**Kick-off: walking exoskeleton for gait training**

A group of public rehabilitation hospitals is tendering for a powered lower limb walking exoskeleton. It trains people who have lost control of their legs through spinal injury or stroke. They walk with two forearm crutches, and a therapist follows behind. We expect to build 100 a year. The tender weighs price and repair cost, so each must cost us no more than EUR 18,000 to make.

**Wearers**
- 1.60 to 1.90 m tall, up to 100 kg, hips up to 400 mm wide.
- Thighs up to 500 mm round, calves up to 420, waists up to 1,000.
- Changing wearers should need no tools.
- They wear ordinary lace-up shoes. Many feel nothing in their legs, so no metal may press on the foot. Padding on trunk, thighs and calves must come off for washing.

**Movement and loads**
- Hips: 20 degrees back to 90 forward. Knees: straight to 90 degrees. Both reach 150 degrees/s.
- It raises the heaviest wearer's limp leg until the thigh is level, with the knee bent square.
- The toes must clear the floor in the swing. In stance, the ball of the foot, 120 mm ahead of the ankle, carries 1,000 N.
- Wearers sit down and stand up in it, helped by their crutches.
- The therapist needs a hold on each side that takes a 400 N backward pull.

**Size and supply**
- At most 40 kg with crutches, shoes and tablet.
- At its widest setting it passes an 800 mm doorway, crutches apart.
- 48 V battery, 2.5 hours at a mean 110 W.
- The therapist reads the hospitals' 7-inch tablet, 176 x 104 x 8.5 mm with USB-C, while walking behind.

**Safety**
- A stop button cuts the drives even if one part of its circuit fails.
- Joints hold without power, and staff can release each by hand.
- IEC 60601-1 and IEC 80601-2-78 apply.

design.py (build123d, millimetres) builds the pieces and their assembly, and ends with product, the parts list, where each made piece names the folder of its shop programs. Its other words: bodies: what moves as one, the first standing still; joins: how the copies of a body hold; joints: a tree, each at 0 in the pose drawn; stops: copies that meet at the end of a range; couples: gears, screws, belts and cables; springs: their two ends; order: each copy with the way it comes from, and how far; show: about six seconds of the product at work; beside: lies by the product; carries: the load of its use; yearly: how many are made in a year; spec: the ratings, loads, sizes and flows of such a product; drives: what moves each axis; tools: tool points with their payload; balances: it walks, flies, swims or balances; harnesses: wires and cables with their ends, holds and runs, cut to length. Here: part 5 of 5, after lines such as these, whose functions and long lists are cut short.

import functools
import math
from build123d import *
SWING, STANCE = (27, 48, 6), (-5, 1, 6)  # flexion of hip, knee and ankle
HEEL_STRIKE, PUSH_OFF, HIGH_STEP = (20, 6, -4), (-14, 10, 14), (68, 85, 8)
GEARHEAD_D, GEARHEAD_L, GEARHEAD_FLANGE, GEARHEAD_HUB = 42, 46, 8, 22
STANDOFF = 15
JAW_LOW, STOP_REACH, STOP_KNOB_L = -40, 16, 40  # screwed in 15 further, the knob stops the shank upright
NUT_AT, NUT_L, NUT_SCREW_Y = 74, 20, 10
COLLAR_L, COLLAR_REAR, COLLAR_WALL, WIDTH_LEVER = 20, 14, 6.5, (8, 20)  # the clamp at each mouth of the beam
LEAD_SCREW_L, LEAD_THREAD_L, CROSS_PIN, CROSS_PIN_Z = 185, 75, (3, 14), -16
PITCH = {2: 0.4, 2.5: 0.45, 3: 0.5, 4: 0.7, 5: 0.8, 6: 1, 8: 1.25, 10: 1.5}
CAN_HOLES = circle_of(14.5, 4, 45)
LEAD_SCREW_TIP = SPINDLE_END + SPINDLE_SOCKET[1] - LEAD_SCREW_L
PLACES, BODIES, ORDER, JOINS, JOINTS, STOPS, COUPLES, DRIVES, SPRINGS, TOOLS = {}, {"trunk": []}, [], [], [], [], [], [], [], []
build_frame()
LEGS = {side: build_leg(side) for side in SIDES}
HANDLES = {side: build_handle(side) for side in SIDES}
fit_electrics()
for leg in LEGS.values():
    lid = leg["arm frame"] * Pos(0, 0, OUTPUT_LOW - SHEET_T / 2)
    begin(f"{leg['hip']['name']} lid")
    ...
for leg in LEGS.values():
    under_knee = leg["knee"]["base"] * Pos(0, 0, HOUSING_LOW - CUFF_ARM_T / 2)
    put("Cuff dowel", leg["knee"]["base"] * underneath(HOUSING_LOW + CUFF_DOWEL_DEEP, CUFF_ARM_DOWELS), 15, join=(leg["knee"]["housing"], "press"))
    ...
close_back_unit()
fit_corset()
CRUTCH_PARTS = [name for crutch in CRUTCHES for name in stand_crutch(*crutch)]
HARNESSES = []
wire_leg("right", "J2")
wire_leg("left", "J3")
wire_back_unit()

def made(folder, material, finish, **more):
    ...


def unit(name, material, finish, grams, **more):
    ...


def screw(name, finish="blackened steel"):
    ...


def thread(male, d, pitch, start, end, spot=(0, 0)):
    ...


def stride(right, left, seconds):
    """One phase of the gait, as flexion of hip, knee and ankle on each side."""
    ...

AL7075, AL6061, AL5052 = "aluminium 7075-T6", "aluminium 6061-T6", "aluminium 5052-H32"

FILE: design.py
GEAR_STEEL, STAINLESS = "case-hardening steel 16MnCr5", "stainless steel 303"
BLACK, GLOSS, PLASTIC, CLOTH = "black anodised", "#202024 paint", "black plastic", "#1c1b1e fabric"
MOTOR_UNIT = "frameless brushless motor 50 x 14, 48 V, 0.42 N m, with Hall sensors and side leads"
GEARHEAD_UNIT = "planetary gearbox 42 mm, two stages, 28 to 1, 14 N m, peak 24 N m, hollow shafts"
BRAKE_UNIT = "spring-applied brake set to 0.8 N m within 5%, 48 V 10 W, bore 6, 56 x 18, with flange and spring-return hand release"
ROLLER_UNIT = "crossed roller bearing 50 x 80 x 13, split outer ring, 20.9 kN"
BUTTON_UNIT = "sealed push button M12, black, momentary, 2 A"
SWITCH_UNIT = "sealed push switch M19, black, latching, 60 V 2 A"
STOP_UNIT = "one-piece emergency stop button M16, 30 mm head, 2 NC, 60 V 1 A"
CRUTCH_UNIT = "forearm crutch, telescopic, with open cuff"

product = {
    "name": "Lower limb walking exoskeleton",
    "yearly": 100,
    "pieces": {
        "Housing A": made("housing_a", AL7075, BLACK),
        "Housing B": made("housing_b", AL7075, BLACK),
        "Bevel wheel": made("bevel_wheel", GEAR_STEEL, "steel"),
        "Bevel pinion": made("bevel_pinion", GEAR_STEEL, "steel"),
        "Bearing cap": made("bearing_cap", AL7075, "aluminium"),
        "Magnet post": made("magnet_post", AL6061, "aluminium"),
        "Loom guide A": made("loom_guide_a", "PA12", "white plastic"),
        "Loom guide B": made("loom_guide_b", "PA12", "white plastic"),
        "Glide foil": made("glide_foil", "PET", "white plastic"),
        "Motor can": made("motor_can", AL6061, "aluminium"),
        "Motor end cap": made("motor_end_cap", AL6061, "aluminium"),
        "Rotor shaft": made("rotor_shaft", "steel C45", "steel"),
        "Board carrier": made("board_carrier", AL6061, "aluminium"),
        "Thermal pad": made("thermal_pad", "silicone", "blue silicone"),
        "Joint seal": made("joint_seal", "felt", "black felt"),
        "Servo board": made("servo_board", "FR4", "green"),
        "Encoder board": made("encoder_board", "FR4", "green"),
        "Main board": made("main_board", "FR4", "green"),
        "Outer motor cover A": made("outer_motor_cover_a", "PA12", GLOSS),
        "Outer motor cover B": made("outer_motor_cover_b", "PA12", GLOSS),
        "Inner motor cover A": made("inner_motor_cover_a", "PA12", GLOSS),
        "Inner motor cover B": made("inner_motor_cover_b", "PA12", GLOSS),
        "Cover guard": made("cover_guard", "PA12", GLOSS),
        "Thigh spar": made("thigh_spar", AL6061, BLACK),

        "Thigh slider": made("thigh_slider", AL7075, BLACK),
        "Thigh clamp nut": made("thigh_clamp_nut", STAINLESS, "stainless steel"),
        "Shank clamp nut": made("shank_clamp_nut", STAINLESS, "stainless steel"),
        "Knee disc right": made("knee_disc_right", AL7075, BLACK),
        "Knee disc left": made("knee_disc_left", AL7075, BLACK),
        "Knee cap": made("knee_cap", "ABS", PLASTIC),
        "Shank bar": made("shank_bar", AL7075, BLACK),
        "Shank link": made("shank_link", AL6061, BLACK),
        "Ankle rocker": made("ankle_rocker", AL7075, BLACK),
        "Spring block": made("spring_block", AL7075, BLACK),
        "Spring cheek": made("spring_cheek", AL5052, BLACK),
        "Ankle pin": made("ankle_pin", STAINLESS, "stainless steel"),
        "Pin collar": made("pin_collar", STAINLESS, "stainless steel"),
        "Ankle spring": made("ankle_spring", "spring steel", "steel"),
        "Foot plate right": made("foot_plate_right", "stainless steel 420", "stainless steel"),
        "Foot plate left": made("foot_plate_left", "stainless steel 420", "stainless steel"),
        "Insole filler": made("insole_filler", "rubber", "black rubber"),
        "Insole": made("insole", "foam", CLOTH),
        "Stirrup pad": made("stirrup_pad", "foam", CLOTH),
        "Ankle pad": made("ankle_pad", "foam", CLOTH),
        "Thigh cuff arm": made("thigh_cuff_arm", AL7075, BLACK),
        "Shank cuff arm": made("shank_cuff_arm", AL7075, BLACK),
        "Cuff rail": made("cuff_rail", AL7075, BLACK),
        "Thigh cuff shell": made("thigh_cuff_shell", AL6061, BLACK),
        "Thigh cuff wing": made("thigh_cuff_wing", "ABS", PLASTIC),
        "Thigh cuff pad": made("thigh_cuff_pad", "foam", CLOTH),
        "Thigh strap": made("thigh_strap", "fabric", CLOTH),
        "Thigh strap pad": made("thigh_strap_pad", "foam", CLOTH),
        "Shank cuff shell": made("shank_cuff_shell", AL6061, BLACK),
        "Shank cuff wing": made("shank_cuff_wing", "ABS", PLASTIC),
        "Shank cuff pad": made("shank_cuff_pad", "foam", CLOTH),
        "Shank strap": made("shank_strap", "fabric", CLOTH),
        "Shank strap pad": made("shank_strap_pad", "foam", CLOTH),
        "Hip arm right": made("hip_arm_right", AL7075, BLACK),
        "Hip arm left": made("hip_arm_left", AL7075, BLACK),
        "Arm lid": made("arm_lid", AL5052, BLACK),
        "Arm hatch": made("arm_hatch", AL5052, BLACK),
        "Pelvic beam": made("pelvic_beam", AL6061, BLACK),
        "Pelvic slide": made("pelvic_slide", AL7075, BLACK),
        "Width collar": made("width_collar", AL7075, BLACK),
        "Width nut": made("width_nut", "brass C360", "brass", threads=[thread(False, 10, PITCH[10], NUT_L / 2, -NUT_L / 2)]),
        "Lead screw": made("lead_screw", "stainless steel 304", "stainless steel", threads=[thread(True, 10, PITCH[10], LEAD_SCREW_TIP + LEAD_THREAD_L, LEAD_SCREW_TIP)]),
        "Width spindle": made("width_spindle", STAINLESS, "stainless steel"),
        "Pelvic hub": made("pelvic_hub", AL6061, BLACK),
        "Hand wheel": made("hand_wheel", "PA12", "#3c3d42 paint"),
        "Back plate": made("back_plate", AL6061, BLACK),
        "Cushion": made("cushion", "foam", "black foam"),
        "Side plate right": made("side_plate_right", AL6061, BLACK),
        "Side plate left": made("side_plate_left", AL6061, BLACK),
        "Back cover": made("back_cover", AL5052, "#595b5e paint"),
        "Battery strap": made("battery_strap", AL5052, "aluminium"),
        "Handle block": made("handle_block", AL6061, BLACK),
        "Handle": made("handle", "aluminium 6063-T6", BLACK),
        "Handle head": made("handle_head", "PA12", GLOSS),
        "Button panel": made("button_panel", AL5052, BLACK),
        "Tablet holder": made("tablet_holder", "PA12", GLOSS),
        "Tablet bezel": made("tablet_bezel", "PA12", GLOSS),
        "Corset shell": made("corset_shell", "ABS", PLASTIC),
        "Corset bar": made("corset_bar", AL6061, "aluminium"),
        "Corset pad": made("corset_pad", "foam", CLOTH),
        "Corset loop": made("corset_loop", "fabric", CLOTH),
        "Corset belt": made("corset_belt", "fabric", CLOTH),
        "Shoulder strap": made("shoulder_strap", "fabric", CLOTH),
        "Buckle loop": made("buckle_loop", "fabric", CLOTH),
        "Side strap": made("side_strap", "fabric", CLOTH),
        "Back pad": made("back_pad", "foam", CLOTH),
        "Nose bearing outer ring": {"bought": "BEARING 608"},
        "Nose bearing inner ring": {"bought": "BEARING 608"},
        "Rotor bearing outer ring": {"bought": "BEARING 688"},
        "Rotor bearing inner ring": {"bought": "BEARING 688"},
        "Neck bearing outer ring": unit("ball bearing 6904-2RS C3, 20 x 37 x 9", "bearing steel", "ground steel", 24),
        "Neck bearing inner ring": unit("ball bearing 6904-2RS C3, 20 x 37 x 9", "bearing steel", "ground steel", 13),
        "Joint bearing outer ring": unit(ROLLER_UNIT, "bearing steel", "ground steel", 157),
        "Joint bearing inner ring": unit(ROLLER_UNIT, "bearing steel", "ground steel", 113),
        "Gearhead case": unit(GEARHEAD_UNIT, "steel", "blackened steel", 268, threads=[thread(False, 3, 0.5, GEARHEAD_L, GEARHEAD_L - 7, spot) for spot in CAN_HOLES]),
        "Gearhead output": unit(GEARHEAD_UNIT, "steel", "steel", 42),
        "Gearhead input": unit(GEARHEAD_UNIT, "steel", "steel", 40),
        "Motor stator": unit(MOTOR_UNIT, "laminated silicon steel, copper", "copper", 114),
        "Motor rotor": unit(MOTOR_UNIT, "steel ring with neodymium magnets", "nickel", 49),
        "Brake": unit(BRAKE_UNIT, "mild steel S235", "zinc steel", 205),
        "Brake disc": unit(BRAKE_UNIT, "steel hub with linings", "black linings", 14),
        "Key": unit("parallel key DIN 6885 A 5 x 5 x 20", "steel C45", "steel", 3.7),
        "Encoder magnet": {"bought": "MAGNET 6x3"},
        "Dowel": unit("hardened dowel pin 10 m6 x 40, steel, ISO 8734", "hardened steel, 60 HRC", "ground steel", 24.5),
        "Spar dowel": unit("hardened dowel pin 10 m6 x 50, steel, ISO 8734", "hardened steel, 60 HRC", "ground steel", 30.7),
        "Cuff dowel": unit("hardened dowel pin 6 m6 x 16, steel, ISO 8734", "hardened steel, 60 HRC", "ground steel", 3.5),
        "Nose wave washer": unit("wave spring washer for bearing 608, 21.6 x 17.8 x 0.3, 30 N", "spring steel", "bright steel", 0.277, flexible=True),
        "Rotor wave washer": unit("wave spring washer for bearing 625, 15.6 x 12.8 x 0.2, 20 N", "spring steel", "bright steel", 0.098, flexible=True),
        "Mesh shim": unit("shim ring DIN 988 27 x 37 x 0.5", "spring steel", "bright steel", 2),
        "Bearing shim": unit("shim ring 70 x 80 x 0.2", "spring steel", "bright steel", 1.8),
        "Ankle bush": unit("flanged composite bush 20 x 23 x 11.5, flange 30", "steel strip with bronze and PTFE lining", "tin-plated steel", 12),
        "Spindle bush": unit("flanged composite bush 15 x 17 x 9, flange 23", "steel strip with bronze and PTFE lining", "tin-plated steel", 5),
        "Cross pin": unit("slotted spring pin ISO 8752 3 x 14, heavy duty, 6.32 kN", "spring steel", "oiled spring steel", 0.46, flexible=True),
        "Stirrup pin": unit("slotted spring pin ISO 8752 6 x 18, heavy duty, 26 kN", "spring steel", "oiled spring steel", 2.4),
        "Cam lever": unit("cam clamping lever M8 x 20 with thrust plate", "aluminium", "#2c2d31 paint", 70, threads=[thread(True, 8, 1.25, 0, -20)]),
        "Clamp lever": unit("adjustable clamping lever M6 x 16, lever 63 mm", "zinc die casting", "black powder coat", 48, threads=[thread(True, 6, 1, 0, -16)]),
        "Width lever": unit("adjustable clamping lever M8 x 20 with brass tip, lever 63 mm", "zinc die casting", "black powder coat", 54, threads=[thread(True, 8, 1.25, 0, -WIDTH_LEVER[1])]),
        "Cuff lever": unit("adjustable clamping lever M5 x 20, lever 45 mm", "zinc die casting", "black powder coat", 25, threads=[thread(True, 5, 0.8, 0, -20)]),
        "Thigh lock pin": unit("detent pin 6 x 50 with ring", "stainless steel 304", "stainless steel", 16),
        "Shank lock pin": unit("detent pin 6 x 45 with ring", "stainless steel 304", "stainless steel", 15),
        "Ankle stop knob": unit("fluted knob screw M8 x 40, 20 mm", "steel, PA6", "black plastic", 21, threads=[thread(True, 8, 1.25, 0, -STOP_KNOB_L)]),
        "Lock nut M8": unit("flat knurled nut M8, 30 x 8", "steel", "blackened steel", 39, threads=[thread(False, 8, 1.25, 0, 8)]),
        "Ratchet buckle": unit("ratchet buckle for 22 mm ladder strap", "acetal (POM)", "black plastic", 22),
        "Thigh ladder strap": unit("toothed ladder strap 22 x 330", "TPU", "black plastic", 20),
        "Shank ladder strap": unit("toothed ladder strap 22 x 290", "TPU", "black plastic", 18),
        "Belt buckle": unit("side-release belt buckle for 50 mm webbing, adjusting at both ends", "acetal (POM)", "black plastic", 36),
        "Belt keeper": unit("three-bar slide for 50 mm webbing", "acetal (POM)", "black plastic", 10),
        "Chest buckle": unit("side-release buckle for 30 mm webbing, adjusting", "acetal (POM)", "black plastic", 22),
        "Handle grip": unit("ribbed rubber grip sleeve 28 x 76", "rubber", "black rubber", 26),
        "Battery": unit("lithium-ion battery pack 48 V 7 Ah, 13S2P, 20 A, with protection board, fuse and thermistor", "cells in a PC-ABS case", "blue plastic", 1600),
        "Tablet": unit("tablet computer, 7 inch, wireless, USB-C 5 V 0.9 A", "glass", "#9a9aa6 paint", 270),
        "Tablet plug": unit("USB-C power plug, U-turn, with two leads", "PVC", "black plastic", 3),
        "Handle button": unit(BUTTON_UNIT, "stainless steel 304", "blackened steel", 6, threads=[thread(True, 12, 0.75, 0, -12)]),
        "Handle button nut": unit(BUTTON_UNIT, "nickel brass", "nickel", 1, threads=[thread(False, 12, 0.75, 0, 3)]),
        "Power switch": unit(SWITCH_UNIT, "stainless steel 304", "blackened steel", 25, threads=[thread(True, 19, 1, 0, -12)]),
        "Power switch nut": unit(SWITCH_UNIT, "nickel brass", "nickel", 4, threads=[thread(False, 19, 1, 0, 3)]),
        "Emergency stop button": unit(STOP_UNIT, "PA6", "red plastic", 16, threads=[thread(True, 16, 1, 0, -10)]),
        "Emergency stop button nut": unit(STOP_UNIT, "PA6", "grey plastic", 1.5, threads=[thread(False, 16, 1, 0, 4)]),
        "Charging socket": {"bought": "JACK 5.5x2.1"},
        "Cable clamp": unit("slit rubber cable clamp 11 x 8 x 8, for 5 to 6 mm", "rubber", "black rubber", 0.6),
        "Tie mount": unit("self-adhesive cable tie mount 19 x 19", "ABS", "black plastic", 0.5),
        "Release key clip": unit("self-adhesive clip 20 x 10, for 3 to 4 mm", "PA6", "black plastic", 1),
        "Release key": unit("hexagon key ISO 2936, 3 mm", "steel", "blackened steel", 5),
        "Grommet": unit("rubber grommet for a 6 mm hole, 6 x 4, 2.5 mm panel", "rubber", "black rubber", 0.2, flexible=True),
        "Loom bushing": unit("slit rubber strain relief grommet for an 8 mm hole, 5 to 5.5 mm cable, 2 mm panel", "rubber", "black rubber", 0.2, flexible=True),
        "Grease plug": screw("ISO7380 M6x8"),
        "Inspection plug": screw("ISO7380 M6x8"),
        "Cable gland": {"bought": "GLAND M12", "finish": "black plastic"},
        "Standoff": unit("brass board pillar M3 x 15, with a 6 mm stud", "brass", "brass", 3, threads=[thread(True, 3, 0.5, 0, -6), thread(False, 3, 0.5, STANDOFF, STANDOFF - 7)]),
        "Insert": {"bought": "INSERT M3x5"},
        "Clinch nut": {"bought": "CLINCH M5"},
        "Clinch stud": {"bought": "STUD M4x12"},
        "Clinch standoff": {"bought": "STANDOFF M3x10"},
        "Lock nut M4": {"bought": "ISO10511 M4"},
        "Cuff rivet": {"bought": "RIVET 4x5.1"},
        "Belt rivet": {"bought": "RIVET 4x4.1"},
        "Large washer": unit("large washer ISO 7093 M5", "stainless steel 304", "stainless steel", 1.4),
        "Ankle washer": unit("wide washer M6, 6.4 x 25 x 1.5", "steel", "blackened steel", 5.4),
        "Cap screw M2x5, thread lock": screw("ISO4762 M2x5"),
        "Cap screw M2.5x20, thread lock": screw("ISO4762 M2.5x20"),
        "Cap screw M3x12, thread lock": screw("ISO4762 M3x12"),
        "Cap screw M3x16, thread lock": screw("ISO4762 M3x16"),
        "Cap screw M3x35, thread lock": screw("ISO4762 M3x35"),
        "Cap screw M4x8, thread lock": screw("ISO4762 M4x8"),
        "Cap screw M4x12, thread lock": screw("ISO4762 M4x12"),
        "Cap screw M4x16, thread lock": screw("ISO4762 M4x16"),
        "Cap screw M4x25, thread lock": screw("ISO4762 M4x25"),
        "Cap screw M5x10, thread lock": screw("ISO4762 M5x10"),
        "Cap screw M5x14, thread lock": screw("ISO4762 M5x14"),
        "Cap screw M5x25, thread lock": screw("ISO4762 M5x25"),
        "Cap screw M5x30, thread lock": screw("ISO4762 M5x30"),
        "Cap screw M5x40, thread lock": screw("ISO4762 M5x40"),
        "Cap screw M6x25, thread lock": screw("ISO4762 M6x25"),
        "Button screw M3x6, thread lock": screw("ISO7380 M3x6"),
        "Button screw M4x10, thread lock": screw("ISO7380 M4x10"),
        "Button screw M5x10, thread lock": screw("ISO7380 M5x10"),
        "Button screw M5x12, thread lock": screw("ISO7380 M5x12"),
        "Button screw M6x12, thread lock": screw("ISO7380 M6x12"),
        "Bright screw M3x8, thread lock": screw("ISO7380 M3x8", "stainless steel"),
        "Bright screw M5x20, thread lock": screw("ISO7380 M5x20", "stainless steel"),
        "Bright screw M6x20, thread lock": screw("ISO7380 M6x20", "stainless steel"),
        "Bright screw M6x30, thread lock": screw("ISO7380 M6x30", "stainless steel"),
        "Flat screw M3x8, thread lock": screw("ISO10642 M3x8"),
        "Flat screw M3x12, thread lock": screw("ISO10642 M3x12"),
        "Flat screw M4x12, thread lock": screw("ISO10642 M4x12"),
        "Flat screw M5x12, nylon patch": screw("ISO10642 M5x12"),
        "Flat screw M5x16, thread lock": screw("ISO10642 M5x16"),
        "Shoe sole right": unit("trainer, size 43, right", "rubber", "#33302f rubber", 160, prop=True),
        "Shoe upper right": unit("trainer, size 43, right", "fabric", "#232226 fabric", 100, prop=True),
        "Shoe sole left": unit("trainer, size 43, left", "rubber", "#33302f rubber", 160, prop=True),
        "Shoe upper left": unit("trainer, size 43, left", "fabric", "#232226 fabric", 100, prop=True),
        "Crutch tip": unit(CRUTCH_UNIT, "rubber", "#1f3f9c plastic", 40),
        "Crutch tube": unit(CRUTCH_UNIT, "aluminium", "aluminium", 190),
        "Crutch lock collar": unit(CRUTCH_UNIT, "PP", "#1f3f9c plastic", 10),
        "Crutch ring": unit(CRUTCH_UNIT, "PP", "#1f3f9c plastic", 5),
        "Crutch handle": unit(CRUTCH_UNIT, "PP", "#1f3f9c plastic", 230),
        "Crutch grip": unit(CRUTCH_UNIT, "TPE", "black rubber", 50),
    },
    "bodies": BODIES,
    "joins": JOINS,
    "joints": sorted(JOINTS, key=lambda j: list(BODIES).index(j["on"])),
    "stops": STOPS,
    "couples": COUPLES,
    "drives": DRIVES,
    "tools": TOOLS,
    "springs": SPRINGS,
    "harnesses": HARNESSES,
    "order": ORDER,
    "balances": True,  # it walks, but its wearer keeps the balance, with the crutches
    "beside": CRUTCH_PARTS,  # the wearer holds them
    "carries": [{"on": [LEGS["left"]["foot"]], "newtons": 1000}],  # the wearer, on the leg that stands
    "show": [stride(HEEL_STRIKE, PUSH_OFF, 0.7), stride(STANCE, SWING, 0.7), stride(PUSH_OFF, HEEL_STRIKE, 0.7), stride(HIGH_STEP, STANCE, 1),
             stride(HEEL_STRIKE, PUSH_OFF, 0.9), stride(STANCE, HIGH_STEP, 1), stride(PUSH_OFF, HEEL_STRIKE, 0.9), stride(SWING, STANCE, 0.7)],
    "spec": {"grams": 34800, "volts": 48, "watts": 110, "run_hours": 2.5,
             "loads": [*[{"on": handle["tube"], "at": handle["grip"], "way": [0, -1, 0], "newtons": 400} for handle in HANDLES.values()],  # the therapist catches a stumble
                       {"on": LEGS["right"]["foot"], "at": LEGS["right"]["ball"].at(), "way": LEGS["right"]["ball"].way(z=1), "newtons": 1000}]},  # rolling over the ball of a foot
}
